**Background**

An Earth observation agency needs a radar satellite to watch seas, ice and coasts through cloud and at night. It carries:
- an imaging radar and a wind radar, both at 5.3 GHz
- a radar altimeter at 13.8 GHz
- an infrared radiometer with a microwave sounder

The orbit is near-polar, takes about 100 minutes and has eclipses. The Sun stands about 25 degrees out of its plane.

**Goals**

- Imaging beam: 20 to 25 degrees off nadir, from an aperture at least 9 m along the track and 0.9 m across it, true to its shape within 3.5 mm in orbit.
- Wind radar: three beams, at 45 degrees ahead, square to the track, and at 45 degrees behind.
- Altimeter beam: no wider than 1.5 degrees.
- Solar supply of at least 2 kW in sunlight. The bus is 28 V nominal and delivers up to 2,600 W.
- At least 270 kg of hydrazine for orbit control.
- All that opens in orbit does so once, stays open without power, and can be opened repeatedly on the ground with its weight offloaded.

**Constraints**

- One satellite a year.
- Launch mass at most 2,650 kg.
- Folded, it fits a fairing of 3,650 mm clear diameter and stands at most 6.5 m above the separation plane.
- Launcher interface: 1,194 mm clamp band, with a lip of 1,215 mm, a 15 degree flank and a register of 1,184.3 mm.
- Launch loads: 4.5 g along the axis together with 2 g across.
- Vacuum, with no air to cool anything.
- The maker is a precision metalworking shop. It can't lay up carbon fibre laminate. Flight electronics, valves and release devices are bought.

**Design reasoning**

**Ten metres of antenna in a 3.65 m fairing**

The imaging aperture sets the layout. At least 9 m must fold into 3.65 m, and open true to 3.5 mm. A long curved reflector would have to hold the same error in a curve, with a feed line standing in front of it. Flat slotted waveguides fold face to face, and each folded panel takes only 108 mm of the stack. I take those.

Three panels of 3 m would save two hinge lines. But the frames that carry the centre panel stand 1.67 m apart, just inside the line of the hull's sides, so a 3 m panel would overhang each by 665 mm at 4.5 g. Five panels of 2 m overhang by 165 mm and give 10 m.

A guide with a bore of 40 x 20 mm has a guide wavelength of 80 mm at 5.3 GHz, so the slots sit every 40 mm on alternate sides of the centre line. Twenty-four guides of 42 mm make 1,008 mm. Two coupling guides feed each panel from behind. Their 38.2 mm bore has a half wavelength of 42 mm, one guide's width to within 0.1 mm, so all guides radiate in phase. The guides are thin-wall 6063 extrusion, sawn and slotted. The 120 radiating guides alone use 235 m of it.

**The hull carries its load straight down**

Behind the antenna I want a plain box, 1.8 x 1.8 x 2.8 m, split into a service module and a payload module that can be equipped side by side. Four corner posts alone would bring the load down 600 mm outside the launcher ring, and the base deck would have to bend to carry it inward. So a central tube of 1,194 mm stands directly over the ring. With 2,380 kg at 4.5 g its 4 mm wall sees 105 kN / 14,950 mm² = 7 MPa. At 2 g across, with the centre of mass 1.34 m up, bending adds 14 MPa. Beside a pipe port that may triple to 63 MPa, and 5052-H32 yields at about 160; at the welds, which soften it to about 65, it stays at 21. Four welded shear webs tie the tube to the service walls, and the payload's inner walls stand above them.

The walls are sandwich: two 2 mm skins on a 21 mm honeycomb core, about 100 times as stiff as the same skins in one 4 mm sheet. A bought core places its inserts only to about 0.1% of their distance. The skins therefore have 9 mm holes over M6 inserts, which leaves 1.5 mm each way.

Two titanium tanks stand inside the tube. Each holds 200 litres, a quarter of it gas, so together they carry 300 kg of hydrazine. At 22 bar the shell sees 2.2 x 287 / 4 = 158 MPa, and grade 2 titanium yields at 275.

**A truss for the antennas**

Two flat side frames of 36 x 1.5 mm tube run forward from the top deck to the centre panel, and on to the wind antennas. Fitted bolts in reamed holes keep the joints from slipping. The worst strut, 1,015 mm between bolts, buckles at 16 kN. I estimate its push at 8.7 kN, still to be tested.

The fore and aft wind antennas are 3.6 m long and fold back along the hull. The middle one is short enough to stay fixed. The altimeter's 1.2 m dish gives 70 x 21.7 / 1,200 = 1.3 degrees. It is spun over a mandrel and stiffened by a bonded cone.

**Opening, and staying open**

Springs with dampers would open the hinges without motors. I prefer geared steppers, which set the speed and can close a hinge again after a ground test. One size, 25 N m rated, serves arm, panels and wind antennas. The shoulder is the hardest case: about 830 kg m² brought to 3 deg/s in 2 s asks 22 N m. That margin is thin, and a slower ramp widens it.

Each driven hinge runs against an adjustable stop. A spring pin with an 8 degree flank then wedges it there, so neither motor nor brake holds anything open.

On each radar wing a bar with a knee pulls the outer panel straight. A 0.05 mm foil under the bar's fork moves the wing's tip by 0.5 mm, which lets me set the wing flat. The same 10 to 1 lever works against me with heat, as the check shows.

Eleven separation nuts hold the array, arm and wind antennas through launch. Four ties clamp the panel stack, and four pin pullers hold the folded knees.

**Two kilowatts on one arm**

Rigid solar panels would need a hinge line for each panel. Two pleated blankets need one drive each, and their pack is only 34 mm thick. A pantograph pushes each blanket out of a central box. With 20 N on the blanket, the root link needs 20 N x 4.1 m = 82 N m when fully open. The motor is rated at 120, so 38 remain for pin friction.

The array turns once an orbit about the orbit's normal, and is canted 27 degrees to face the Sun. A stepper drives a 34 : 200 spur pair and a hollow 50 : 1 strain wave unit. The spur pair puts the motor to one side, so a slip ring can run through the axis. Bringing about 2,300 kg m² to 1 deg/s in 2 s takes 20 N m, and the reducer is rated at 76. The 55 A of array current shares four rings each way, or 14 A on rings rated at 20.

**Heat, leads and pipes**

The radar tubes and their supply sit on the wall that faces away from the Earth. Its radiator of over 2.3 m² sheds more than 900 W at 305 K, if the coating emits 0.8, less what it takes in from the Sun. Looms run round each module on a square path and climb one corner. They cross each hinge in a free loop beside its axis. Fuel pipes and leads leave the tube by its four ports.

**One a year: holes matter more than tools**

At this volume nothing earns a mould. Plates are laser-cut, tubes sawn, brackets bent and fittings turned. The real difficulty is that two 6 mm shoulder screws in 6.02 mm holes won't pass through pieces that were drilled apart. I clamp each hinge stack in its jig and ream it through in one go. The pieces then stay together and can't be swapped.

The order of assembly:
1. Tube, tanks and service module.
2. Payload frame, with its walls equipped while they lie open.
3. Instruments, truss and radar wings.
4. Wind antennas.
5. Batteries, on two plates that pass through the launcher ring, so they can also be changed there.
6. Arm and array.

**Check against the brief**

- Aperture: met, 10 m x 1,008 mm, at 24 degrees off nadir. The slots are cut before tuning, so the pattern is to be tested.
- Shape within 3.5 mm in orbit: missed whenever truss and panels differ by more than about 5 K, which the eclipses are likely to cause. On the ground it can be set. One kelvin lengthens the 2.1 m bar and the 0.9 m of truss behind its foot by 0.07 mm, and moves the tip by 0.7 mm. Carbon fibre would cure this, but the shop can't make it. So before release the truss, bars, frames and panels must all get insulation, which over the slots has to let the radar through, and controlled heaters that hold them well within 5 K of each other; how much power that takes, and whether the array can spare it, has still to be worked out.
- Wind beams: directions met, as the outer antennas are swept 45 degrees and the middle one lies along the track. Altimeter beam: 1.3 degrees calculated, to be tested. Radiometer and sounder: aboard, on the top deck.
- Solar supply: met when new only if the rated 2,200 W hold at the cells' heat in orbit, as silicon loses about 0.4% per kelvin; the supplier must confirm it. Only 200 W are to spare for the cells' ageing, so how long it holds is to be tested.
- Bus: 100 A gives 2,800 W at 28 V, so 2,600 W is met there. It is missed below 26 V; with the batteries down at 23 V only 2,300 W remain. The power distribution unit and the cables that supply it must be rated for 2,600 / 23 = 113 A before they are released. The model still has the 100 A bus, and it also lacks the insulation and heaters that the radar's shape needs. In eclipse four 24 Ah batteries take over, and their depth of discharge must be calculated.
- Hydrazine: met, 300 kg.
- Fairing: diameter and height met. The folded array's corner lies 1,792 mm from the axis, and 1,825 is allowed. Height is 5.6 m of 6.5. The folded shoulder hangs about 0.18 m below the separation plane, outside the ring. The launcher's operator hasn't agreed to that yet; without a yes, the arm's drive must sit higher.
- Launcher interface: met; the ring is milled to the given lip of 1,215 mm, flank of 15 degrees and register of 1,184.3 mm.
- Cooling in vacuum: to be tested, as the radiators are sized by sums alone. Before release these must also count the Sun on the zenith wall.
- Launch mass: met by estimate, 2,380 kg of 2,650. The missing insulation and heaters must fit into the 270 kg between.
- Launch loads: to be tested. The loaded truss should sway at about 16 Hz. With prying, the worst M8 at the tube's flanges may see 13 kN, and it yields at 16.5. The preload that keeps the joint shut is yet to be set, and may ask for a stronger grade.
- Opening and latching: to be tested offloaded, every hinge and both wings.
- There are three reaction wheels, one to an axis, and no spare. I still have to ask the agency whether it wants a fourth.

design.py (build123d, millimetres) builds the pieces and their assembly, and ends with product, the parts list, where each made piece names the folder of its shop programs. Its other words: bodies: what moves as one, the first standing still; joins: how the copies of a body hold; joints: a tree, each at 0 in the pose drawn; stops: copies that meet at the end of a range; loops: pins that close a linkage; couples: gears, screws, belts and cables; cables: drawn only; order: each copy with the way it comes from, and how far; show: about six seconds of the product at work; stands: false if it is held, hung or bolted down; slings: cloth or cord fast to two bodies; yearly: how many are made in a year; spec: the ratings, loads, sizes and flows of such a product; drives: what moves each axis; balances: it walks, flies, swims or balances; tolerances: datums, sizes and fits that matter, by piece. Part 1 of 7:

FILE: design.py
"""X runs from the launcher end to the wind antennas, the Earth lies toward -y, the flight direction is z."""

import math
from collections import defaultdict, namedtuple
from contextlib import contextmanager

from build123d import *


AXIS_HEIGHT = 5533.5

# Body: two stacked boxes of honeycomb sandwich
BODY, BODY_L, SERVICE_L = 1800, 2800, 1130
SKIN, CORE = 2, 21
PANEL = CORE + 2 * SKIN
INSIDE, PAYLOAD_L = BODY - 2 * PANEL, BODY_L - SERVICE_L
PANELS = {"Base deck": (INSIDE, INSIDE), "Service deck": (INSIDE, INSIDE), "Payload floor": (INSIDE, INSIDE), "Top deck": (INSIDE, INSIDE),
          "Service face": (SERVICE_L, BODY), "Service back": (SERVICE_L, BODY), "Service side": (SERVICE_L, INSIDE),
          "Payload face": (PAYLOAD_L, BODY), "Payload back": (PAYLOAD_L, BODY), "Payload side": (PAYLOAD_L, INSIDE),
          "Cross wall": (PAYLOAD_L - 2 * PANEL, INSIDE), "Half wall": (PAYLOAD_L - 2 * PANEL, (INSIDE - PANEL) / 2)}
CLEAR = {3: 3.4, 4: 4.5, 5: 5.5, 6: 6.6, 8: 9, 12: 13}  # clearance holes
COARSE_M6 = 7  # ISO 273 coarse, in the long plates that are screwed to a core's inserts
PITCH = {3: 0.5, 4: 0.7, 5: 0.8, 6: 1, 8: 1.25, 10: 1.5, 12: 1.75}
DECK_SCREWS, EDGE_INSERT = (-750, -410, 410, 750), 16  # along a deck's edge; depth of its inserts
EDGE_INSERT_W, GLUE_LINE, POTTING = 30, 0.1, 1.5  # an edge insert's width, its bond to each skin, and the resin round it in the core's notch
INSERT_HOLE = {5: 8, 6: 9}  # room for a core's own inserts, 17 across, to lie off their places: a skin's hole over a threaded one, and the bore of a plain one
CROSS_SCREWS = (-455, -415, 230, 350, 470, 590, 710)  # each payload wall hangs on the inner wall behind it, between its radiators and antennas
FLOOR_SCREWS, TOP_SCREWS = (-750, -410, 410, 750), ((0, -600), (0, -450), (0, 450), (0, 600), (-720, 0), (560, 0))  # into the edges of the cross and half walls
SPOOL_D, SPOOL_FLANGE, SPOOL_FLANGE_T, HEAD_ROOM = 20, 36, 3, 12  # every M8 through a deck clamps a solid spool
# Corner beams, bolted end to end through the decks
BEAM, BEAM_WALL, BEAM_HOLE, BEAM_FOOT_T = 45, 6, 26, 12
BEAM_SCREWS = {"Service": (-450, -150, 150, 450), "Payload": (-690, -260, 260, 690)}
TUBE_D, TUBE_WALL, TUBE_PORT, TUBE_PORT_AT, TUBE_SEAM_AT = 1194, 4, 80, 330, 20  # central tube over the 1194 launcher ring
# Four shear webs are welded to the tube, under the payload's inner walls; a rail joins each to the middle of a service wall. The notch passes the loom
WEB_T, WEB_FROM, WEB_NOTCH, WEB_RAIL, WEB_STAGGER = 3, 200, (300, 60), 25, 20
WEB_SCREWS = range(230, SERVICE_L - 2 * PANEL, 135)  # from the launcher end
# 1194 clamp band interface: one ring, with a 15 degree flank for the band's shoes and a register for the adapter's spigot
RING_H, RING_WALL, RING_FLANGE_T, LIP_D, LIP_T, LIP_FLANK, REGISTER_D, REGISTER_DEPTH, SEAM = 100, 10, 15, 1215, 5.7, 15, 1184.3, 5, 1
# The tube stands on its flanges' faces, so no diameter has to fit. Outside, bore, bolt circle and bolts: the base's lie inside, clear of the band; the other lets the tanks in
Flange = namedtuple("Flange", "d bore pcd screws")
BASE_FLANGE, MODULE_FLANGE, FLANGE_T = Flange(1212, 1136, 1158, 36), Flange(1280, 1180, 1230, 24), 12
TANK_D, TANK_WALL, TANK_BARREL, TANK_POLE, TANK_Y = 570, 4, 200, 160, 295  # 200 litres each, a quarter of it gas; 158 MPa at 22 bar
TANK_HOLE, BOSS_SKIRT = 120.2, (154, 4, 14)  # each boss spreads into a skirt that is the tank's pole: its diameter, and its thickness over the shell at rim and neck; 160 MPa with 2 g across
TANK_HALF = TANK_BARREL + math.sqrt((TANK_D / 2) ** 2 - (TANK_POLE / 2) ** 2)
# Each tank is screwed to the base deck by a foot, and slides in a socket of the service deck, with play for its length and growth
TANK_FOOT_D, TANK_FOOT_T, TANK_FOOT_PCD, TANK_FOOT_SCREWS, TANK_SOCKET = 200, 12, 170, 6, (44, 90, 6)  # the socket's sleeve, flange and its thickness
BOSS_L, BOSS_D, BOSS_SPIGOT, BOSS_END, BOSS_BORE, BOSS_PORT_AT = SERVICE_L / 2 - PANEL - TANK_FOOT_T - TANK_HALF - TANK_WALL, 50, 30, 30, 8, 18
TANK_HEATER, GAS_VALVE_Z = (300, 40), 200  # the heater's length, and its width in degrees
BOSS_PROFILE = [(0, -BOSS_END), (14, -BOSS_END), (BOSS_SPIGOT / 2, 1 - BOSS_END), (BOSS_SPIGOT / 2, 0), (BOSS_D / 2, 0), (BOSS_D / 2, BOSS_L - BOSS_SKIRT[2] - 4),
                (BOSS_D / 2 + 4, BOSS_L - BOSS_SKIRT[2]), (BOSS_SKIRT[0] / 2, BOSS_L - BOSS_SKIRT[1]), (BOSS_SKIRT[0] / 2, BOSS_L), (TANK_HOLE / 2 - 0.1, BOSS_L),
                (TANK_HOLE / 2 - 0.1, BOSS_L + TANK_WALL - 0.5), (TANK_HOLE / 2 - 0.6, BOSS_L + TANK_WALL), (0, BOSS_L + TANK_WALL)]
# Two plates, each with two batteries, come out through the launcher ring and shed their heat there
BATTERY_Y, BATTERY_Z, BATTERY_PLATE_T, HATCH = 160, 368, 10, (640, 190, 10)
HATCH_SCREWS = [(a * s, b * t) for a, b in ((340, 50), (250, 112), (90, 112)) for s in (-1, 1) for t in (-1, 1)]
BOND_GAP = 0.3  # across a bonded window
TUBE_GAP = 0.35  # the same on extruded box section, which strays by 0.25
RADIATOR_W, RADIATOR_T, RADIATOR_LONG, RADIATOR_SHORT, RADIATOR_PATCH, RADIATOR_BAND = 190, 0.5, 1040, 740, 230, (340, 1660)
SEAM_COVER, RADIATOR_SIDE, WIDE_PATCH, SIDE_STRAP = 60, 820, 360, (130, 2)  # over the joint of the two boxes; on the payload box's sides, where a strap ends the radiators
RADIATORS_FROM = SERVICE_L + SEAM_COVER / 2
ZENITH_RADIATOR = (1610, 1640)  # 2.3 m2 behind the radar's tubes and their supply shed 900 W at 305 K
FACE_STRIPES, SIDE_STRIPES, ZENITH_STRIPES = (200, 600), (215, 640), (300, 700)
BRACKET_T, BRACKET_R = 4, 6  # all bent brackets but the array's pedestals
THRUSTER_X, THRUSTER_Z, THRUSTER_HAT, THRUSTER_THREAD, THRUSTER_VALVE = 250, 620, (220, 110, 170), (16, 13), 40  # the hat's span, height and width
# Two more clusters on the zenith wall lie beyond the centre of mass (x = 1340 full, 1450 dry), so that a pair on a diagonal, pulsed to match, pushes without turning
# None fires along x, where the array and the antennas stand: the craft yaws 90 degrees to change its orbit's plane
FORWARD_THRUSTER_X, THRUSTER_H, AFT_THRUSTER_X, THRUSTER_ANGLE, FUEL_LANE = 2690, 80, 100, (56, 105, 70), (790, 780)  # the angle's foot, height and width
HAT_FOOT, HAT_HOLE, LATCH_VALVE_H = 45, 28, 28

# Bought electronic units: length, width, height; they stand on a foot plate
CASES = {"small": (220, 160, 110), "medium": (340, 220, 170), "large": (520, 340, 240), "battery": (270, 180, 250), "cooler": (360, 260, 280), "radiometer": (740, 400, 300)}
FOOT_T, FOOT_EAR, SOCKET_H, SOCKET_L = 6, 20, 14, 130
UNITS = {"Battery": ("battery", 29, "nickel-cadmium battery 24 cells 29 V 24 Ah with 60 A fuse and thermistor"),
         "Shunt regulator": ("medium", 20, "array shunt regulator and charger 23 to 37 V 2600 W"),
         "Power distribution unit": ("medium", 20, "power distribution unit 28 V 100 A with fuses, latching switches and arming plug"),
         "On-board computer": ("medium", 18, "on-board computer 28 V 25 W"),
         "Attitude control unit": ("medium", 16, "attitude and thruster control unit 28 V 30 W"),
         "Gyro package": ("medium", 17, "six-gyro package 28 V 60 W"),
         "Firing unit": ("medium", 14, "pyrotechnic firing unit 28 V 5 W with separation switch inputs"),
         "Transponder": ("small", 5, "S-band transponder 28 V 12 W"),
         "Payload distribution unit": ("large", 32, "payload power distribution unit 28 V 90 A with fuses and latching switches"),
         "Radar amplifier": ("large", 48, "travelling wave tube amplifier 5.3 GHz 4.8 kW pulse"),
         "High-voltage conditioner": ("large", 36, "power conditioner 28 V 1200 W for the radar tube"),
         "Imaging processor": ("large", 34, "imaging radar processor 28 V 90 W"),
         "Wind processor": ("medium", 16, "wind radar processor 28 V 40 W"),
         "Pulse generator": ("medium", 12, "radar pulse generator 123.4 MHz 28 V 15 W"),
         "Intermediate-frequency unit": ("medium", 14, "intermediate-frequency unit 28 V 20 W"),
         "Converter and receiver": ("medium", 15, "up-converter and low-noise receiver 5.3 GHz 28 V 25 W"),
         "Calibration unit": ("medium", 12, "radar calibration unit 28 V 10 W"),
         "Circulator switch": ("medium", 16, "circulator switch assembly 5.3 GHz, four antenna ports, 28 V 20 W"),
         "Radar control unit": ("medium", 15, "radar instrument control unit 28 V 20 W"),
         "Altimeter microwave unit": ("large", 38, "altimeter chirp generator, tube and receiver 13.8 GHz 28 V 90 W"),
         "Altimeter processor": ("large", 34, "altimeter tracking processor 28 V 44 W"),
         "Tape recorder": ("large", 42, "tape recorder 6.5 Gbit 28 V 50 W"),
         "Data handling unit": ("large", 32, "instrument data handling unit 28 V 60 W"),
         "X-band transmitter": ("medium", 14, "X-band transmitter 105 Mbit/s 28 V 70 W"),
         "Ranging unit": ("medium", 14, "range and range-rate unit 28 V 30 W"),
         "Radiometer telescope": ("cooler", 24, "infrared telescope with scan mirror, detectors and Stirling cooler 28 V 60 W"),
         "Radiometer electronics": ("radiometer", 38, "radiometer and microwave sounder electronics 28 V 70 W")}
SMALL_FOOT, EARTH_SENSOR, TORQUER = (100, 60), (300, 300, 260), (900, 40)
TORQUER_AT = (760, 130)  # z of the one on the base deck, and of the one on the Earth wall
SMALL_SCREWS, SENSOR_PAD_T = [(s * (SMALL_FOOT[0] / 2 - 10), 0) for s in (-1, 1)], 10
ON_ZENITH = {"Sun sensor": (620, 400), "S-band antenna": (450, 400), "Arming socket": (250, 400)}  # x and z on the zenith wall
EARTH_SENSOR_AT, REFLECTOR_AT, RANGING_AT, S_BAND_AT, X_BAND_AT = (2030, 720), (2520, 650), (2490, -540), (1200, -50), (1720, 500)  # x and z on the Earth face

# Looms run round each module on a square, and up one corner
SERVICE_LANE, SERVICE_RING, PAYLOAD_LANE, LOOM_RISER, LOOM_PORT, LOOM_PITCH, CABLE_HOLE = 625, 615, 450, (700, -700), 86, 11, 16
NADIR_LANE = 250  # the units of the X-band and ranging antennas stand beside their lead-throughs
BUSHES, BUSH_WALL = {"Cable bush": CABLE_HOLE, "Wide cable bush": 2 * CABLE_HOLE, "Loom bush": LOOM_PORT}, 2  # potted where leads pass a sandwich panel
SHEET_HOLE, CASE_PORT, ARM_PORT = 16, 18, 44
FLANGED_BUSHES = {"Sheet bush": (SHEET_HOLE, 10, 6), "Case bush": (CASE_PORT, 14, 16), "Arm bush": (ARM_PORT, 38, 6)}  # hole, bore and length, where leads pass bare metal

# Drive electronics
CASE, CASE_WALL, CASE_FLOOR, CASE_LID, BOARD_SPACER = (492, 220, 36), 16, 5, 2, 4
CASE_POCKET, CASE_R = (CASE[0] - CASE_WALL, CASE[1] - 2 * CASE_WALL), 9
BOARD, BOARD_T, BOARD_HOLES, BOARD_STEP, BOARDS = (100, 160), 1.6, (88, 148), 112, 4
BOARD_XS = [BOARD_STEP * (k - (BOARDS - 1) / 2) for k in range(BOARDS)]
CASE_SCREWS = [(x * (CASE[0] - CASE_WALL) / 2, y * (CASE[1] - CASE_WALL) / 2) for x in (-1, 1) for y in (-1, 1)]
BOARD_SCREWS = [(x * BOARD_HOLES[0] / 2, y * BOARD_HOLES[1] / 2) for x in (-1, 1) for y in (-1, 1)]
BOARD_MOTORS, BOARD_SOCKET_Y = (-33, -11, 11, 33), 58
BOARD_PAD_Y = 31  # the array drive never rests, so its two bridges, on the first board and on the spare, lie over a thermal pad
CASE_PORT_Z = 21

# Reaction wheels, 8 N m s at 2,000 rpm, sealed at an eighth of an atmosphere
# The pinch-off tube through which each is pumped down isn't drawn
WHEEL_D, WHEEL_BASE_T, WHEEL_FOOT, WHEEL_PCD, WHEEL_SCREWS = 290, 10, 10, 272, 6  # the base reaches so far above and below z = 0
STUD, STUD_END, STUD_FLOOR = 8, -1.5, -5.5  # the spindle's thread is blind, to keep the seal
STATOR_D, STATOR_BORE, STATOR_Z, STATOR_L, ROTOR_BORE = 70, 51, 22, 10, 40
BEARING, BEARING_SEAT = (12, 28, 8), 28.02  # 6001, in wheels and hinges; its outer ring is bonded, as aluminium lets a press fit go when hot
TIGHT, EASY = BEARING[0] / 2 + 0.005, BEARING[0] / 2 - 0.01  # a shaft's radius under a pressed ring (m5, ground) and under a sliding one
WHEEL_BEARINGS, WHEEL_WEB, WHEEL_HUB_PCD = (18, 48), (50, 56), 54
SEAL_D, SEAL_CORD, SEAL_GROOVE = 254, 2, (2.8, 1.6)
WHEEL_BOARD, WHEEL_BOARD_X, WHEEL_BOARD_SCREWS = (55, 90), 72, [(0, -39), (0, 39)]
WHEEL_BOARD_SOCKETS = {"supply": (0, 0), "motor": (-17, 8), "Hall": (-16, -10)}
WHEEL_BRIDGES, WHEEL_BRIDGE_Y, THERMAL_PAD = (-17, -3, 11), 23, (44, 18)  # no air cools the three bridges: a soft pad under them leads their heat into the base
FEEDTHROUGH_D, FEEDTHROUGH_AT, FEEDTHROUGH_R = 10, 60, 72  # the supply comes in through the base, and up inside the flywheel's rim
SPACER_PROFILE = [(CLEAR[3] / 2, 0), (3, 0), (3, BOARD_SPACER), (CLEAR[3] / 2, BOARD_SPACER)]
COVER_R, COVER_H, COVER_T = 118, 66, 3
WHEEL_BASE_PROFILE = [(0, -WHEEL_FOOT), (WHEEL_D / 2, -WHEEL_FOOT), (WHEEL_D / 2, WHEEL_BASE_T), (41, WHEEL_BASE_T), (41, STATOR_Z + STATOR_L), (35.5, STATOR_Z + STATOR_L),
                      (STATOR_D / 2 + 0.025, STATOR_Z + STATOR_L - 0.5), (STATOR_D / 2 + 0.025, STATOR_Z), (34, STATOR_Z), (34, WHEEL_BASE_T), (STUD / 2, WHEEL_BASE_T), (STUD / 2, STUD_FLOOR), (0, STUD_FLOOR)]
SPINDLE_TOP = WHEEL_WEB[1] + 0.6
SPINDLE_PROFILE = [(0, STUD_END), (3, STUD_END), (STUD / 2, STUD_END + 1), (STUD / 2, 7.5), (3.1, 7.5), (3.1, WHEEL_BASE_T), (8.25, WHEEL_BASE_T), (8.25, WHEEL_BEARINGS[0]), (TIGHT, WHEEL_BEARINGS[0]),
                   (TIGHT, 26), (EASY, 27), (EASY, SPINDLE_TOP), (3.9, SPINDLE_TOP), (3.9, SPINDLE_TOP + 2), (5, SPINDLE_TOP + 2), (5, 67), (4, 68), (0, 68)]
HUB_PROFILE = [(14.4, 18), (19.5, 18), (ROTOR_BORE / 2 - 0.02, 18.5), (ROTOR_BORE / 2 - 0.02, 34), (23, 34), (23, 44), (33, 44), (33, WHEEL_WEB[0]), (17.99, WHEEL_WEB[0]), (17.99, 55.5),
               (17.5, WHEEL_WEB[1]), (14.4, WHEEL_WEB[1]), (BEARING_SEAT / 2, 55.6), (BEARING_SEAT / 2, WHEEL_BEARINGS[1]), (12, WHEEL_BEARINGS[1]), (12, 26),
               (BEARING_SEAT / 2, 26), (BEARING_SEAT / 2, 18.4)]
FLYWHEEL_PROFILE = [(18, WHEEL_WEB[0]), (90, WHEEL_WEB[0]), (90, 30), (114, 30), (115, 31), (115, 55), (114, WHEEL_WEB[1]), (18, WHEEL_WEB[1])]
SPOKES, SPOKE_WINDOW = 6, (62, 46)

# Array drive: stepper, spur pair 34 : 200, strain wave unit 50 : 1
DRIVE_Y, DRIVE_Z, ARRAY_TURN = 780, -300, 27
MODULE, PINION_TEETH, WHEEL_TEETH, BACKLASH = 1, 34, 200, 0.08
GEAR_GAP = MODULE * (PINION_TEETH + WHEEL_TEETH) / 2
DRIVE_OUTLINE, DRIVE_POCKET = [(0, 0, 122), (GEAR_GAP, 0, 52)], [(0, 0, 104), (GEAR_GAP, 0, 24)]
DRIVE_COVER_T, DRIVE_ROOF, DRIVE_TOP, REDUCER_SEAT, DRIVE_BOSS = 6, 26.5, 34, 60, 150
DRIVE_SCREWS = [(113 * math.cos(math.radians(a)), 113 * math.sin(math.radians(a))) for a in (70, 140, 205, 325)]
DRIVE_DOWELS, DOWEL_SLOT = [(-113, 0), (GEAR_GAP + 40, 0)], (8, 6)  # the dowel by the stepper sets the gears' distance; the far one lies in a slot of the cover
REDUCER_OD, REDUCER_FT, REDUCER_PCD, REDUCER_BODY, REDUCER_DEPTH, REDUCER_OUT_Z, REDUCER_OUT_D, REDUCER_OUT_PCD = 147, 11, 132, 115, 32.5, 25, 97, 72  # hollow unit 32
REDUCER_IN_Z, REDUCER_IN_D, REDUCER_IN_PCD, REDUCER_SHAFT, REDUCER_BORE, REDUCER_RATIO = -39.5, 54, 45, 44, 36, 50
NEMA, NEMA_L, NEMA_HOLES, NEMA_PILOT, NEMA_SHAFT = 56.4, 56, 47.14, 38.1, 8  # NEMA 23
GEAR_Z, GEAR_W, GEAR_WINDOW = 14.5, 10, (62, 46)
GEAR_CORNER, PINION_CORNER, QUENCH_R = (REDUCER_IN_D / 2 + 0.01, 6), (11, 0), 0.6  # inside corners, rounded for the quench
GEAR_PROFILE = [(18, 0), (MODULE * (WHEEL_TEETH / 2 + 1), 0), (MODULE * (WHEEL_TEETH / 2 + 1), GEAR_W), (27.4, GEAR_W), (REDUCER_IN_D / 2 + 0.01, GEAR_W - 0.4), GEAR_CORNER, (18, 6)]
PINION_HUB, PINION_W = 7, 11
PINION_PROFILE = [(NEMA_SHAFT / 2 + 0.01, -PINION_HUB), (11, -PINION_HUB), PINION_CORNER, (MODULE * (PINION_TEETH / 2 + 1), 0), (MODULE * (PINION_TEETH / 2 + 1), PINION_W), (NEMA_SHAFT / 2 + 0.01, PINION_W)]
SLIP_RING_D, SLIP_RING_L, SLIP_RING_PCD, SLIP_RING_SHAFT, SLIP_RING_STACK = 50, 110, 64, 24, 30
# A spigot centres the slip ring in the cover. Its rotor runs in its own bearings only: it has room all round in the root plate, which drives it by one key that is free to slide outward
SLIP_RING_PILOT, SLIP_RING_BORE, SLIP_RING_KEY = (40, 4), 26, (4, 4, 4.5)
ROOT_PLATE_T, ROOT_PLATE_EDGE, REDUCER_THREAD = 12, 8, 10

# Opening hinges: a geared stepper opens each against a stop, and a spring latch locks it there
GEARBOX_D, GEARBOX_PCD, MOTOR_L, SHAFT_D, SHAFT_L, SHAFT_FLAT = 52, 42, 115, 12, 26, 5
HINGE_TORQUE, HINGE_PEAK = 25, 40
KEY, WING_KEY = (4, 1.5, 1.8), (6, 2.5, 2.8)  # DIN 6885: width, and the heights of key and keyway over the shaft
LEAF_T, LEAF_GAP, LEAF_BOSS, HUB_BOSS, LEAF_EAR = 10, 5, 28, 18, 14
PACKER_T = LEAF_T + LEAF_GAP
HINGE_OFF, LEAF_REACH, LEAF_SCREWS = 32, 65, (40, 85)  # axis to the member's face, to its screws, and the screws along it
NUT_EAR, NUT_T, NUT_SPAN = 9, 8, LEAF_SCREWS[1] - LEAF_SCREWS[0]  # tapped plates, bonded behind thin walls
TALL_OFF, TALL_SHIFT = 140, 70  # the lower wing folds over the upper one
TALL_REACH = LEAF_REACH - HINGE_OFF + TALL_OFF
FIT_HOLE, FITTED_THREAD, BEARING_FLANGE = 6.02, 9.5, (30.5, 1.5)  # fitted screws in reamed holes locate every leaf; the flange of an F6001 seats it
LATCH_R, LATCH_AT, LATCH_EAR, LATCH_THREAD, LATCH_PIN, LATCH_BITE, LATCH_TRAVEL, LATCH_GAP = 45, 22.5, 12, (12, 1.5, 28), 5.98, 4, 5, 0.5
# The pin's locking flank is a self-locking cone: it drops in 0.56 before the ear is home, and wedges it against the stop with stroke to spare
LATCH_HOLE, LATCH_TAPER, LATCH_SPARE = 5.5, 8, 0.5
STOP_D, STOP_H, STOP_THROW, STOP_LEAN = 16, 20, 1, 75  # an eccentric stop is turned against the ear with the pin seated so
HINGE_SCREWS = {"plain": [(x, LEAF_REACH) for x in LEAF_SCREWS], "tall fixed": [(x + TALL_SHIFT, TALL_REACH) for x in LEAF_SCREWS], "tall turning": [(x - TALL_SHIFT, TALL_REACH) for x in LEAF_SCREWS]}
LEAF_HOLES = {**dict.fromkeys(("Bearing leaf", "Motor leaf", "Hub leaf", "Latch leaf", "Elbow latch leaf", "Wrist latch leaf"), HINGE_SCREWS["plain"]),
              **dict.fromkeys(("Tall bearing leaf", "Tall motor leaf"), HINGE_SCREWS["tall fixed"]), **dict.fromkeys(("Tall hub leaf", "Tall latch leaf"), HINGE_SCREWS["tall turning"])}
HINGE_PIN_PROFILE = [(0, -3), (8, -3), (8, 0), (TIGHT, 0), (TIGHT, BEARING[2]), (EASY, BEARING[2] + 1), (EASY, SHAFT_L - 0.5), (EASY - 0.5, SHAFT_L), (0, SHAFT_L)]
PIN_D, PIN_HOLE, PIN_GRIPS, CLIP = 7.97, 8, {"Link pin": 41.5, "Guide pin": 50.3, "Fork pin": 31, "Apex pin": 119}, (6, 12, 0.7)  # groove for DIN 6799 6

# Launch hold-downs: a separation nut with a cone and a bolt catcher with a cup hold the array box at four points, each tip at two, and the upper arm and each wind antenna at one
HOLD_D, HOLD_H, HOLD_THREAD, HOLD_HOLE, CONE = 44, 25, (24, 1.5, 45), 24.5, (14, 5)  # the cone's foot radius and height
BOX_HOLDS, BOX_HOLD_Y, HOLD_PAD = (820, -660), 220, (120, 244, 10)
PEDESTAL_TOP, PEDESTAL_SPREAD, PEDESTAL_W = 70, 320, 120
PEDESTAL_T, PEDESTAL_R, PEDESTAL_SCREWS = 8, 12, (-45, 0, 45)  # flat bar, its inside bend radius, and the screws across each foot
ARM_HOLD_X, ARM_REST_SPAN, ARM_REST_W = 970, 80, 80  # the arm's hold-down lies as near to the elbow as leaves a key its way past the folded box
FIRING_HOLE_Z, WIND_FIRING_Z = -175, 700  # where the firing lines pass the zenith wall
WIND_HOLD_AT, WIND_HOLD_Y, WIND_LUG, WIND_REST, WIND_OVERHANG = 2870, 140, (80, 10), (150, 70, 100), 40  # along and beside the spine; the lug's width and thickness; the rest's foot, height and width
# The five radar panels stack on four columns of cups and cones, each drawn together with 15 kN by an aramid tie
COLUMNS, COLUMN_D, COLUMN_FLAT, COLUMN_BORE, COLUMN_SPIGOT, COLUMN_SCREWS, COLUMN_BEAM = (630, -770), 40, 18, 10.2, 30, (33, 55), (50, 60, 3)

# Arm and solar array
ARM_W, ARM_H, ARM_WALL, ARM_GAP = 200, 160, 4, 8
ARM_LOOM_Y, ARM_LOOM_OFF, STUB_PORT_AT, SUN_SENSOR_Y, BUS_HOLE_Y, BUS_HOLE = -60, 22, 140, 120, 170, 24  # the loom's way to the blankets
ARM_WIDE = ARM_W + 2 * PACKER_T
STUB_FROM = REDUCER_SEAT + REDUCER_OUT_Z + ROOT_PLATE_T
SHOULDER_X, ELBOW_X, FOREARM_L, ELBOW_BEND, ARRAY_CANT = 220, 1270, 845, 21, 27
# For launch the arm folds back along the zenith wall, and the array lies flat on it, inside a fairing of 3,650
SHOULDER_FOLD, ELBOW_FOLD = 174, 33
WRIST_FOLD = SHOULDER_FOLD + ELBOW_FOLD + ARRAY_CANT - 180
LATCH_EARS = {"Latch leaf": 180 - LATCH_AT, "Tall latch leaf": 180 - LATCH_AT, "Elbow latch leaf": 180 - LATCH_AT - ELBOW_BEND, "Wrist latch leaf": -LATCH_AT - ELBOW_BEND - ARRAY_CANT}
ARM_AXIS = ARM_H / 2 + HINGE_OFF
SADDLE_L, SADDLE_H = 300, 2 * (LEAF_REACH - HINGE_OFF)
ARRAY_SPAN, ARRAY_W, BOX_W, TIP_W, BLANKET_T, BLANKET_HEM, BLANKET_PLEATS = 11700, 2400, 800, 480, 0.6, 40, 56  # pleats of 87, of which one is halved between the two ends, so that the pack is centred
# The folded blanket lies between two deep beams, the wall on the box and the lid on the tip, shut in by a floor, a cover and two ends. The hold-downs leave 54 for the bar,
# a pack of 34.2 and two foam pads, which are squeezed from 10 to 6.9: they press with 3 kN, and hold twice the pack's weight at 4.5 g by friction
CONTAINER, CONTAINER_WALL, CONTAINER_END, PLUG_T, PAD = (100, 160), 2, 64, 20, (44, 10)
END_ANGLE, COVER_LAP = (60, 50, 4), 60  # an end's foot, height and thickness; the cover's hold on the wall
PACK_GAP, HOLD_X = 2 * HOLD_H + END_ANGLE[2], (ARRAY_W + CONTAINER_END) / 2
# Each beam is bonded on its broad face, and screwed to both ribs through a bulkhead; holes behind the screws and over the launch bolts pass a key
BULKHEAD_T, BULKHEAD_WINDOW, BULKHEAD_SCREWS, KEY_HOLE = 12, (100, 66), (18, 142), 24  # the screws lie so far behind the beam's face
# Open, the blanket hangs on a bar that two springs pull with 20 N. Of its lift the pantograph's give takes 21, and eclipse 12; it can also go further out
TENSION_BAR, TENSION_LIFT, TENSION_OUT, TENSIONER_X, TENSIONER_D = (94, 6), 50, 15, 700, 20
BLANKET_FROM = BOX_W / 2 + TENSION_LIFT + TENSION_BAR[1]
BACK_T, FRONT_T, SPAR, SPAR_WALL, RIB_W = 4, 1.5, 60, 2, 30
LINK, LINK_WALL, LINK_PITCH, LINK_END, CELLS, STOWED_CELL = (70, 20), 2, 1660, 18, 4, 75  # pantograph
LINK_BUSH, SPRING_WASHER = (12, 20.4), (8.4, 14, 0.6)  # bonded through both walls and reamed; a wave washer holds each joint shut
WING_GEARBOX, WING_PCD, WING_PILOT, WING_MOTOR_L, WING_SHAFT, WING_TORQUE = (81, 126), 65, 50, 182, (19, 37), (120, 180)  # 20 N on the blanket ask 82 N m
WING_LATCH_R, WING_HUB, ROOT_FITTING_T = 90, 36, 15
ROOT_LINE, TIP_RAIL_EDGE, TIP_RAIL_W = 300, 50, 180
TIP_MARGIN = ROOT_LINE + CELLS * STOWED_CELL - BOX_W / 2 - PACK_GAP  # from the lid's face to the last pins
TIP_LINE = ARRAY_SPAN / 2 - TIP_W + TIP_MARGIN
CELL = (TIP_LINE - ROOT_LINE) / CELLS
SPREAD = math.sqrt(LINK_PITCH**2 - CELL**2) / 2
LINK_ANGLE, STOWED_ANGLE = (math.degrees(math.asin(c / LINK_PITCH)) for c in (CELL, STOWED_CELL))
WING_FOLD = LINK_ANGLE - STOWED_ANGLE
LAYERS = (15, 35.45)  # middles of the two layers of links, from the back plate
SLOT_W, SLOT_TO = 8.3, LINK_PITCH - SPREAD + 2
SPACERS = {"Short spacer": 4.7, "Long spacer": LINK_BUSH[1], "Rod spacer": 32}
FOLDING_BAR, FOLDING_BAR_WALL = (30, 15), 1.5
FITTING_T, TONGUE = (size - 2 * FOLDING_BAR_WALL - TUBE_GAP for size in FOLDING_BAR[::-1])  # fittings bonded into the section
TONGUE_L, FITTING_REACH = 60, 50

# Imaging antenna. Guide bore 40 x 20, near WR159: 80 mm guide wavelength at 5.3 GHz
ANTENNA_X, ANTENNA_Y, ANTENNA_TILT, PANEL_L = 4400, 150, 24, 2000
GUIDE_W, GUIDE_H, GUIDE_WALL, GUIDES = 42, 22, 1, 24  # extruded box section
SLOT_PITCH, SLOT, SLOT_OFFSET, SLOT_TILT = 40, (27, 3), 4, 20  # as cut before tuning
COUPLER_W, COUPLER_WALL, WINDOW_D = 41, 1.4, 28  # bore 38.2: half a guide wavelength is one guide's width; a guide's back window bares the slot behind it
SHORT_T, RAIL_L = 2, PANEL_L - 1
PROBE_HOLE, PROBE_H, FEED_PROBE_AT, COUPLER_PROBE_AT = 8, 16, -2 * SLOT_PITCH, 2 * GUIDE_W  # each where the field is strongest
GUIDE_L, APERTURE, COUPLER_AT = 49 * SLOT_PITCH, GUIDES * GUIDE_W, PANEL_L / 4
FEED_L = 2 * (COUPLER_AT + SLOT_PITCH + SHORT_T)  # each panel has its own short feed: its phase strays 8 degrees over the chirp
DIVIDERS = {"Panel divider": (200, 44, 24), "Wind divider": (90, 44, 24)}
PANEL_DEPTH, END_RAIL, END_RAIL_WALL, SIDE_RAIL_T, MOUNT_RAIL = 3 * GUIDE_H, 15, 1.2, 3, (40, 20)
RAIL_FACE, RAIL_SCREWS = APERTURE / 2 + SIDE_RAIL_T, LEAF_REACH - HINGE_OFF
BLOCK_T, BLOCK_L = 12, 76  # corner blocks take the leaves' screws, and a stop screw that sets the antenna flat
STOP_X = (APERTURE - BLOCK_T) / 2
FOLD_DEPTH, ROD_DEPTH = 2 * LEAF_REACH - HINGE_OFF, 80  # outer hinge and truss rods behind the face
FRAME_L, FRAME_ROOT, FRAME_APEX, FRAME_STAGGER = 1060, APERTURE / 2 - 27, 33, 16  # triangular frames of the folding truss
SPLAY = math.degrees(math.atan((FRAME_ROOT - FRAME_APEX) / FRAME_L))
LEG_D, LEG_WALL, EYE_W, EYE_T, EYE_L, EYE_SOCKET = 16, 1, 20, 22, 52, 28
ROD_D = 7.94  # 5/16 inch bar
LEG_L = FRAME_L / math.cos(math.radians(SPLAY)) - 2 * (EYE_L - EYE_SOCKET) - 1
APEX_DEPTH = ROD_DEPTH + math.sqrt(FRAME_L**2 - (PANEL_L / 2) ** 2)
BAR_ROOT, BAR_STEP, KNEE_LATCH_AT = (885, 540), 16.5, 90  # mounting point along and behind the antenna; the planes of the folding bar's halves
BAR_SPAN = math.dist(BAR_ROOT, (1.5 * PANEL_L, APEX_DEPTH))  # the knee is straight when open, so no load can turn it
BAR_HALVES = {name: (BAR_SPAN - short, short) for name, short in (("upper", 740), ("lower", 595))}  # unequal, so that the folded knees lean forward and stay inside the fairing
INNER_HINGES = {"upper": (HINGE_OFF, 0), "lower": (TALL_OFF, TALL_SHIFT)}  # before the face, and beyond the centre panel's end
FOLDED_APEX = {name: (math.sqrt(FRAME_L**2 - (FOLD_DEPTH - ROD_DEPTH) ** 2) + 2 * shift, -2 * off - FOLD_DEPTH) for name, (off, shift) in INNER_HINGES.items()}
KNEE_FOLD = {name: math.degrees(math.acos((math.dist(BAR_ROOT, FOLDED_APEX[name]) ** 2 - a * a - b * b) / (2 * a * b))) for name, (a, b) in BAR_HALVES.items()}  # with the wing folded flat
COLUMN_L = TALL_OFF - HINGE_OFF  # a folded panel's share of the stack
COLUMN_STATIONS = sorted({s * abs(z) for z in COLUMNS for s in (-1, 1)})
FORK, FORK_GAP, FORK_FOOT = (30, 30, 38), 12, 70
FORK_SCREWS = [(s * (FORK_FOOT / 2 - 8), 0) for s in (-1, 1)]
FORK_SHIM = 2  # peeled from 4 to set the open wing flat: a foil of 0.05 moves its tip by 0.5
# A flat triangular frame on each short bar carries the folded knee through launch. Pin pullers hold its two far corners to rests on the inner panel, which the columns hold
KNEE_FRAME, KNEE_FRAME_GAP, KNEE_SCREWS = (12, 10), 3, (65, 95)  # its members' width and thickness; its play between the rests; its screws from the knee, the first also from the apex
KNEE_FRAME_OFF, PULLER_PIN, PULLER_BODY = (FOLDING_BAR[0] + KNEE_FRAME[1]) / 2, 6, (24, 40)
PULLER_NOSE = PACKER_T + KNEE_FRAME_GAP - 0.5

# Wind antennas
WIND_X, WIND_Y, WIND_Z, WIND_SWEEP, WIND_TILT, WIND_FOLD = 5370, 800, 960, 45, 39, 135
WIND_GUIDES, WIND_GUIDE_L, WIND_START = 6, 45 * SLOT_PITCH, -20
MID_X, MID_Y, MID_TILT, MID_GUIDES, MID_GUIDE_L = 5320, 525, 30, 8, 57 * SLOT_PITCH
SPINE, SPINE_WALL, SPINE_FROM, WIND_SPINE_L, MID_SPINE_L, GUIDE_OFF, RIB_T = 60, 3, 15, 3400, 2100, 66, 3
STOP_ARM, STOP_FACE, STOP_T = LEAF_REACH + (SPINE - SPINE_WALL) / 2, SPINE_FROM - 8, 12  # a screw under the spine's outer wall sets the sweep
WIND_RIBS, MID_RIBS = (250, 1500, 2100, 3330), (450, 1020)
WIND_ROWS = [WIND_START + WIND_GUIDE_L / 2 + k * (WIND_GUIDE_L + SHORT_T) for k in (0, 1)]
TIP_BEAM_X, TIP_BEAM_W, TIP_BEAM_L, TIP_NODE, TIP_NODE_T = WIND_X - LEAF_REACH, SPINE + 2 * PACKER_T, 2 * (WIND_Z - SPINE_FROM), (80, 180), 12

# Support truss
STRUT_D, STRUT_WALL, STRUT_END, BLADE_T, BLADE_D, POST_H = 36, 1.5, 50, 10, 28, 45
GUSSET_Z, GUSSET_T, GUSSET_EDGE = 835, 10, 16
STRUT_END_PROFILE = [(0, -STRUT_END - 30), (15.5, -STRUT_END - 30), (STRUT_D / 2 - STRUT_WALL - 0.05, -STRUT_END - 29), (STRUT_D / 2 - STRUT_WALL - 0.05, -STRUT_END), (STRUT_D / 2, -STRUT_END),
                     (STRUT_D / 2, 4 - STRUT_END), (BLADE_D / 2, 4 - STRUT_END), (BLADE_D / 2, 8), (10, 12), (0, 12)]
POST_FOOT, POST_SCREWS = 54, [(s * 18, BLADE_T) for s in (-1, 1)]  # two screws clock each post's blade, and lie in the plane of its strut
# The side frames' posts are bolted through spools to cleats, which hand their pull and push to the side walls. The cleat's legs, thickness and length
POST_SPOOL_D, DECK_CLEAT, DECK_CLEAT_SCREWS = 16, (80, 10, 66), (30, 65)
TRUSS_BOLT, TRUSS_BOLT_THREADS = 9, {32: 14.5, 65: 16.5}  # DIN 609 M8: the shank, which fills reamed holes so that no joint can slip, and the thread of each length
POST_PROFILE = [(0, 0), (POST_FOOT / 2, 0), (POST_FOOT / 2, FOOT_T), (BLADE_D / 2, FOOT_T), (BLADE_D / 2, POST_H + 8), (10, POST_H + 12), (0, POST_H + 12)]
FOOT_X, SIDE_Z, UNDER_Z = BODY_L + POST_H, GUSSET_Z + GUSSET_T + BLADE_T / 2, GUSSET_Z - POST_H
TIP_X = TIP_BEAM_X - SPINE / 2 - TIP_NODE_T - POST_H
# Each strut of the upper half: the bolt at either end, and what it is bolted to
STRUTS = {"Root longeron": (("Top deck", (FOOT_X, 790, SIDE_Z)), ("Main gusset", (4190, 830, SIDE_Z))),
          "Near longeron": (("Top deck", (FOOT_X, 60, SIDE_Z)), ("Near gusset", (3860, 60, SIDE_Z))),
          "Side diagonal": (("Top deck", (FOOT_X, 720, SIDE_Z)), ("Near gusset", (3865, 135, SIDE_Z))),
          "Near stay": (("Near gusset", (3965, 190, SIDE_Z)), ("Main gusset", (4120, 560, SIDE_Z))),
          "Far stay": (("Far gusset", (4690, 460, SIDE_Z)), ("Main gusset", (4290, 610, SIDE_Z))),
          "Outer stay": (("Far gusset", (4750, 510, SIDE_Z)), ("Main gusset", (4440, 680, SIDE_Z))),  # makes the side frame rigid with pinned joints
          "Tip longeron": (("Main gusset", (4470, 830, SIDE_Z)), ("Tip gusset", (5200, 830, SIDE_Z))),
          "Tip diagonal": (("Main gusset", (4470, 750, SIDE_Z)), ("Tip gusset", (5200, 600, SIDE_Z))),
          "Tip stay": (("Far gusset", (4810, 480, SIDE_Z)), ("Tip gusset", (5200, 520, SIDE_Z))),
          "Antenna brace": (("Top deck", (FOOT_X, 720, 50)), ("Near gusset", (3915, 125, UNDER_Z))),
          "Root brace": (("Top deck", (FOOT_X, 820, 50)), ("Main gusset", (4250, 820, UNDER_Z))),
          "Tip brace": (("Tip node", (TIP_X, 810, 50)), ("Main gusset", (4410, 810, UNDER_Z)))}
BATTEN_AT = (4330, 810, UNDER_Z)
SIDE_FEET = [y for (host, (_, y, z)), _ in STRUTS.values() if host == "Top deck" and z == SIDE_Z]
MOUNT_SCREWS = {"Near gusset": (-450, -390), "Far gusset": (390, 450)}  # across the antenna
# A cleat in each corner of the centre panel takes the truss's bolts, and is screwed to the side rail and its column. Its thickness and the width of its legs; its own screws along the panel
MOUNT_CLEAT, MOUNT_CLEAT_SCREWS, MOUNT_DEPTH = 20, (700, 805), COLUMN_SCREWS[0]

# Dishes: rim diameter, focal length, flat at the vertex, flat rim
BIG_DISH, SMALL_DISH, DISH_T = (1200, 430, 160, 25), (600, 240, 130, 25), 2
ALTIMETER_X, ALTIMETER_Y, ALTIMETER_Z, ALTIMETER_BEAM, ALTIMETER_FOOT, DISH_SCREW = 3490, -500, 720, (160, 4), 260, 35
# A cone is bonded to the big dish's back, and bolted to the beam by a hub. Its flat, the diameter where it touches the dish, its bonded width and its thickness
DISH_CONE, DISH_HUB, DISH_HUB_PCD, DISH_HUB_SCREWS = (160, 700, 60, 1.5), (150, 10), 126, 6
FEED_MAST, FEED_MAST_GAP = (18, 1), 60  # a tube carries the altimeter's line up the dish's axis, and ends so far from the horn
MAST_SEAT, MAST_HOLE, MAST_COLLAR = 18.2, 20, (40, 10)  # it is bonded in the hub, passes the dish freely, and is bonded to its vertex by a collar

LINK_DISH_X, LINK_HAT, LINK_CABLE_AT = 1860, (230, 170, 120), 60
FEED_LEGS, FEED_LEG_W, FEED_HOLE, HORN_L, HORN_BORE, CUP_DEPTH = 3, 16, 26, 75, 10, 25  # each feed is a dipole in a cup
HORNS = {"Altimeter": (18, HORN_L, [13.8]), "Link": (32, HORN_L, [8.1]), "Sounder": (15, 50, [23.8, 36.5])}  # mouth, length and GHz: each mouth lights its dish to the rim
FEED_H = {size: size[1] + HORN_L for size in (BIG_DISH, SMALL_DISH)}  # the horn's back over the vertex, with its mouth at the focus
# Infrared radiometer: its outline on the top deck (y, z), and its two baffles
RADIOMETER = [(-620, -80), (-620, -420), (-330, -710), (-40, -710), (-40, -80)]
RADIOMETER_H, RADIOMETER_T, BENCH_T, BENCH_EDGE, BAFFLE_X = 470, 3, 6, 22, 3050
BAFFLE, BAFFLE_T, APERTURE_D = (300, 460, 190), 1.5, 220  # foot, mouth, height
TELESCOPE_AT, TELESCOPE_CABLE_AT, RADIOMETER_UNIT_AT, SUN_SENSOR_AT = (-300, -330), (-110, -330), (70, 170), (-800, 80)  # y and z on the top deck
# The sounder's dish is the part of a paraboloid that leans 45 degrees: it turns the horn's view straight down, past the baffles
SOUNDER_AT, SOUNDER_D, SOUNDER_FOCUS, SOUNDER_LEAN, SOUNDER_PAD, SOUNDER_SCREWS = (3155, -390, -1177), 600, 180, 45, 1.5, (60, 40)  # the pad is pressed flat by so much
SOUNDER_TUBE, SOUNDER_REACH, SOUNDER_OVERHANG, SOUNDER_FOOT = (80, 4), 477, 50, (194, 130)  # post and arm, from the post to the dish, and beyond it
HORN_BRACKET_W, HORN_BRACKET_SCREWS = 80, (-270, -210)  # y on the radiometer's wall


# ---------------------------------------------------------------- shared outlines

UP = (Align.CENTER, Align.CENTER, Align.MIN)
DOWN = (Align.CENTER, Align.CENTER, Align.MAX)


def sind(a):
    return math.sin(math.radians(a))


def cosd(a):
    return math.cos(math.radians(a))


def ring(pcd, count, start=0):
    return [(pcd / 2 * cosd(start + 360 * k / count), pcd / 2 * sind(start + 360 * k / count)) for k in range(count)]


def polar(r, a):
    return r * cosd(a), r * sind(a)


def corners(a, b):
    return [(x * a / 2, y * b / 2) for x in (-1, 1) for y in (-1, 1)]


def belt(circles):
    """The face inside a belt drawn anticlockwise round circles (x, y, r); r < 0 is a hollow, r = 0 a sharp corner."""
    spans = []
    for (x0, y0, r0), (x1, y1, r1) in zip(circles, [*circles[1:], circles[0]]):
        a = math.atan2(y1 - y0, x1 - x0) - math.acos((r0 - r1) / math.hypot(x1 - x0, y1 - y0))
        spans.append([Vector(x + r * math.cos(a), y + r * math.sin(a)) for x, y, r in ((x0, y0, r0), (x1, y1, r1))])
    edges = []
    for (a, b), (c, _) in zip(spans, [*spans[1:], spans[0]]):
        edges.append(Edge.make_line(a, b))
        if (c - b).length > 1e-6:
            edges.append(Edge.make_tangent_arc(b, b - a, c))
    return Face(Wire(edges))


def rounded(length, width, r):
    return belt([(x * (length / 2 - r), y * (width / 2 - r), r) for x, y in ((-1, -1), (1, -1), (1, 1), (-1, 1))])


def hull(points, r):
    """A gusset's outline: r outside all its points."""
    chains = []
    for run in (sorted(set(points)), sorted(set(points), reverse=True)):
        chain = []
        for p in run:
            while len(chain) > 1 and (chain[-1][0] - chain[-2][0]) * (p[1] - chain[-2][1]) - (chain[-1][1] - chain[-2][1]) * (p[0] - chain[-2][0]) < 1:
                chain.pop()
            chain.append(p)
        chains += chain[:-1]
    return belt([(x, y, r) for x, y in chains])


def plate(outline, thickness, holes=(), centred=False):
    """A flat piece with through holes (x, y, diameter)."""
    with BuildPart() as part:
        with BuildSketch(Plane.XY.offset(-thickness / 2 * centred)):
            add(outline)
            for x, y, d in holes:
                with Locations((x, y)):
                    Circle(d / 2, mode=Mode.SUBTRACT)
        extrude(amount=thickness)
    return part.part


def sheet(length, width, thickness, holes=()):
    return plate(Face.make_rect(length, width), thickness, holes)


def bores(*holes):
    """Cutters for holes given as (mouth, direction, diameter, depth)."""
    return [Solid.make_cylinder(d / 2, depth, Plane(at, z_dir=way)) for at, way, d, depth in holes]


def turned(profile, *holes):
    with BuildPart() as part:
        with BuildSketch(Plane.XZ):
            with BuildLine():
                Polyline(profile, close=True)
            make_face()
        revolve(axis=Axis.Z)
        if holes:
            add(bores(*holes), mode=Mode.SUBTRACT)
    return part.part


def box_tube(w, h, wall, start, end, *holes):
    """Along z, w wide in x."""
    with BuildPart() as part:
        with BuildSketch(Plane.XY.offset(start)):
            Rectangle(w, h)
            Rectangle(w - 2 * wall, h - 2 * wall, mode=Mode.SUBTRACT)
        extrude(amount=end - start)
        if holes:
            add(bores(*holes), mode=Mode.SUBTRACT)
    return part.part


def round_tube(d, wall, length):
    with BuildPart() as part:
        Cylinder(d / 2, length)
        Hole(d / 2 - wall)
    return part.part


def strip(line, thickness, width, *holes, radius=BRACKET_R):
    """Bent sheet: its middle line lies in XY, and it is width wide about z = 0."""
    with BuildPart() as part:
        with BuildSketch():
            with BuildLine():
                FilletPolyline(*line, radius=radius + thickness / 2)
            trace(line_width=thickness)
        extrude(amount=width / 2, both=True, dir=(0, 0, 1))
        if holes:
            add(bores(*holes), mode=Mode.SUBTRACT)
    return part.part


def hat_line(span, height, _):
    a, low, high = (span - BRACKET_T) / 2, BRACKET_T / 2, height - BRACKET_T / 2
    return [(-span / 2 - HAT_FOOT, low), (-a, low), (-a, high), (a, high), (a, low), (span / 2 + HAT_FOOT, low)]


def hat_screws(span, _, width):
    return corners(span + 2 * HAT_HOLE, width - 40)


def hat(size, *holes):
    return strip(hat_line(*size), BRACKET_T, size[2], *[((x, 0, z), (0, 1, 0), CLEAR[6], BRACKET_T) for x, z in hat_screws(*size)], *holes)


def dish_sag(dish, r):
    return (r * r - (dish[2] / 2) ** 2) / (4 * dish[1])


def dish(size, hole, screws=()):
    """A paraboloid whose back rests on z = 0, with a flat vertex and a flat rim for the feed's legs."""
    d, focus, flat, rim = size
    start, end = flat / 2, d / 2 - rim
    near, far = (math.atan(r / (2 * focus)) for r in (start, end))
    depth, middle = dish_sag(size, end), start * (end - start) / (4 * focus)
    with BuildPart() as part:
        with BuildSketch(Plane.XZ):
            with BuildLine():
                for t in (0, DISH_T):  # the face, and the back
                    mitre = lambda r, z, a, b: (r + t * math.sin((a + b) / 2) / math.cos((b - a) / 2), z + DISH_T - t * math.cos((a + b) / 2) / math.cos((b - a) / 2))
                    bowl = Bezier(mitre(start, 0, 0, near), mitre((start + end) / 2, middle, near, far), mitre(end, depth, far, 0))
                    Line((hole / 2, DISH_T - t), bowl @ 0)
                    Line(bowl @ 1, (d / 2, depth + DISH_T - t))
                Line((hole / 2, 0), (hole / 2, DISH_T))
                Line((d / 2, depth), (d / 2, depth + DISH_T))
            make_face()
        revolve(axis=Axis.Z)
        if screws:
            with Locations(*screws):
                Hole(CLEAR[6] / 2)
        with PolarLocations((d - rim) / 2, FEED_LEGS):
            Hole(CLEAR[5] / 2)
    return part.part


def dish_holes():
    """In what carries the small dish: the feed's way and four bolt holes."""
    return [(0, 0, SHEET_HOLE), *[(x, y, CLEAR[6]) for x, y in corners(2 * DISH_SCREW, 2 * DISH_SCREW)]]


def feed_line(size):
    d, _, _, rim = size
    low, high = dish_sag(size, d / 2 - rim) + DISH_T + BRACKET_T / 2, FEED_H[size] + BRACKET_T / 2
    return [(d / 2, low), (d / 2 - rim - 15, low), (FEED_HOLE + 30, high), (FEED_HOLE - 10, high)]


def feed_leg(size):
    line = feed_line(size)
    return strip(line, BRACKET_T, FEED_LEG_W, (((size[0] - size[3]) / 2, line[0][1] - BRACKET_T / 2, 0), (0, 1, 0), CLEAR[5], BRACKET_T), ((FEED_HOLE, FEED_H[size], 0), (0, 1, 0), CLEAR[5], BRACKET_T))


def gear_outline(teeth):
    """Involute teeth of 20 degrees, one centred on +x."""
    pitch = MODULE * teeth / 2
    base, root, tip = pitch * cosd(20), pitch - 1.25 * MODULE, pitch + MODULE
    involute = lambda r: math.tan(a := math.acos(min(base / r, 1))) - a
    half = lambda r: (math.pi * MODULE / 2 - BACKLASH) / (2 * pitch) + involute(pitch) - involute(r)
    point = lambda r, k, side: (r * math.cos(a := 2 * math.pi * k / teeth + side * half(r)), r * math.sin(a))
    edges = []
    for k in range(teeth):
        edges += [Edge.make_three_point_arc(*(point(r, k, -1) for r in (root, pitch, tip))), Edge.make_line(point(tip, k, -1), point(tip, k, 1)),
                  Edge.make_three_point_arc(*(point(r, k, 1) for r in (tip, pitch, root))), Edge.make_line(point(root, k, 1), point(root, k + 1, -1))]
    return Face(Wire(edges))


def gear(profile, corner, teeth, width, *holes):
    with BuildPart() as part:
        add(turned(profile))
        fillet(part.edges().filter_by(GeomType.CIRCLE).filter_by(lambda e: math.dist((e.radius, e.arc_center.Z), corner) < 0.001), QUENCH_R)
        add(bores(*holes), mode=Mode.SUBTRACT)
        with BuildSketch():
            Circle(MODULE * (teeth / 2 + 2))
            add(gear_outline(teeth), mode=Mode.SUBTRACT)
        extrude(amount=width, mode=Mode.SUBTRACT)
    return part.part


def with_keyway(blank, shaft, key=KEY):
    with BuildPart() as part:
        add(blank)
        Box(shaft / 2 + key[2], key[0], 50, align=(Align.MIN, Align.CENTER, Align.CENTER), mode=Mode.SUBTRACT)
    return part.part


# ---------------------------------------------------------------- body

def panel_outline(panel):
    with BuildSketch() as outline:
        Rectangle(*PANELS[panel])
        if panel == "Base deck":
            with Locations((0, -BATTERY_Z), (0, BATTERY_Z)):
                RectangleRounded(*HATCH, mode=Mode.SUBTRACT)
    return outline.sketch


def skin(panel):
    return plate(panel_outline(panel), SKIN, [(u, v, INSERT_HOLE[d] if tapped else d) for u, v, d, tapped in sorted(HOLES[panel])])


def make_base_deck_skin():
    return skin("Base deck")


def make_service_deck_skin():
    return skin("Service deck")


def make_payload_floor_skin():
    return skin("Payload floor")


def make_top_deck_skin():
    return skin("Top deck")


def make_service_face_skin():
    return skin("Service face")


def make_service_back_skin():
    return skin("Service back")


def make_service_side_skin():
    return skin("Service side")


def make_payload_face_skin():
    return skin("Payload face")


def make_payload_back_skin():
    return skin("Payload back")


def make_payload_side_skin():
    return skin("Payload side")


def make_cross_wall_skin():
    return skin("Cross wall")


def make_half_wall_skin():
    return skin("Half wall")


def make_core(panel):
    """Honeycomb with its potted inserts, notched for those of its edges; the cells aren't drawn"""
    plain = {CLEAR[d]: bore for d, bore in INSERT_HOLE.items()}
    with BuildPart() as part:
        add(plate(panel_outline(panel), CORE, [(u, v, plain.get(d, d)) for u, v, d, _ in sorted(HOLES[panel])]))
        if EDGES[panel]:
            with Locations(*[Plane((u, v, CORE / 2), x_dir=(b, -a, 0), z_dir=(a, b, 0)) for u, v, a, b in sorted(EDGES[panel])]):
                Box(EDGE_INSERT_W + 2 * POTTING, CORE, EDGE_INSERT + POTTING, align=UP, mode=Mode.SUBTRACT)
    return part.part


def make_edge_insert():
    """A tapped block between a panel's skins; z = 0 is the panel's edge."""
    return sheet(EDGE_INSERT_W, CORE - 2 * GLUE_LINE, EDGE_INSERT, [(0, 0, 6)])


def angle_bar(w, h, wall, half, *holes):
    """Along z, so far to each side, with its heel on the axis."""
    with BuildPart() as part:
        with BuildSketch():
            Rectangle(w, wall, align=Align.MIN)
            Rectangle(wall, h, align=Align.MIN)
        extrude(amount=half, both=True)
        add(bores(*holes), mode=Mode.SUBTRACT)
    return part.part


def corner_beam(module, spots):
    return angle_bar(BEAM, BEAM, BEAM_WALL, module / 2 - PANEL - BEAM_FOOT_T, *[h for z in spots for h in (((BEAM_HOLE, 0, z), (0, 1, 0), 5, BEAM_WALL), ((0, BEAM_HOLE, z), (1, 0, 0), 5, BEAM_WALL))])


def make_service_beam():
    return corner_beam(SERVICE_L, BEAM_SCREWS["Service"])


def make_payload_beam():
    return corner_beam(PAYLOAD_L, BEAM_SCREWS["Payload"])


def beam_foot(hole):
    return plate(Pos(BEAM / 2, BEAM / 2) * Face.make_rect(BEAM, BEAM), BEAM_FOOT_T, [(BEAM_HOLE, BEAM_HOLE, hole)])


def make_service_beam_foot():
    return beam_foot(8)


def make_payload_beam_foot():
    return beam_foot(CLEAR[8])


def make_payload_beam_head():
    return beam_foot(8)


def make_deck_cleat():
    """Its x leg lies under the top deck, its y leg on a side wall."""
    leg, t, length = DECK_CLEAT
    holes = [h for z, _ in POST_SCREWS for h in [((INSIDE / 2 - SIDE_Z, 0, z), (0, 1, 0), 6, t), *[((0, y, z), (1, 0, 0), 6, t) for y in DECK_CLEAT_SCREWS]]]
    return angle_bar(leg, leg, t, length / 2, *holes)


def sleeve_profile(bore, d, flange=0, thickness=0):
    """Potted through a panel; a flange lies on its skin."""
    top = [(flange / 2, PANEL), (flange / 2, PANEL + thickness), (bore / 2, PANEL + thickness)] if flange else [(bore / 2, PANEL)]
    return [(bore / 2, 0), (d / 2 - 0.6, 0), (d / 2 - 0.1, 0.5), (d / 2 - 0.1, PANEL), *top]


SLEEVES = {"Deck spool": sleeve_profile(CLEAR[8], SPOOL_D), "Flanged spool": sleeve_profile(CLEAR[8], SPOOL_D, SPOOL_FLANGE, SPOOL_FLANGE_T), "Tank socket": sleeve_profile(BOSS_SPIGOT + 0.1, *TANK_SOCKET),
           "Post spool": sleeve_profile(CLEAR[6], POST_SPOOL_D)}


def make_deck_spool():
    return turned(SLEEVES["Deck spool"])


def make_flanged_spool():
    return turned(SLEEVES["Flanged spool"])


def make_post_spool():
    return turned(SLEEVES["Post spool"])


def make_tank_socket():
    return turned(SLEEVES["Tank socket"])
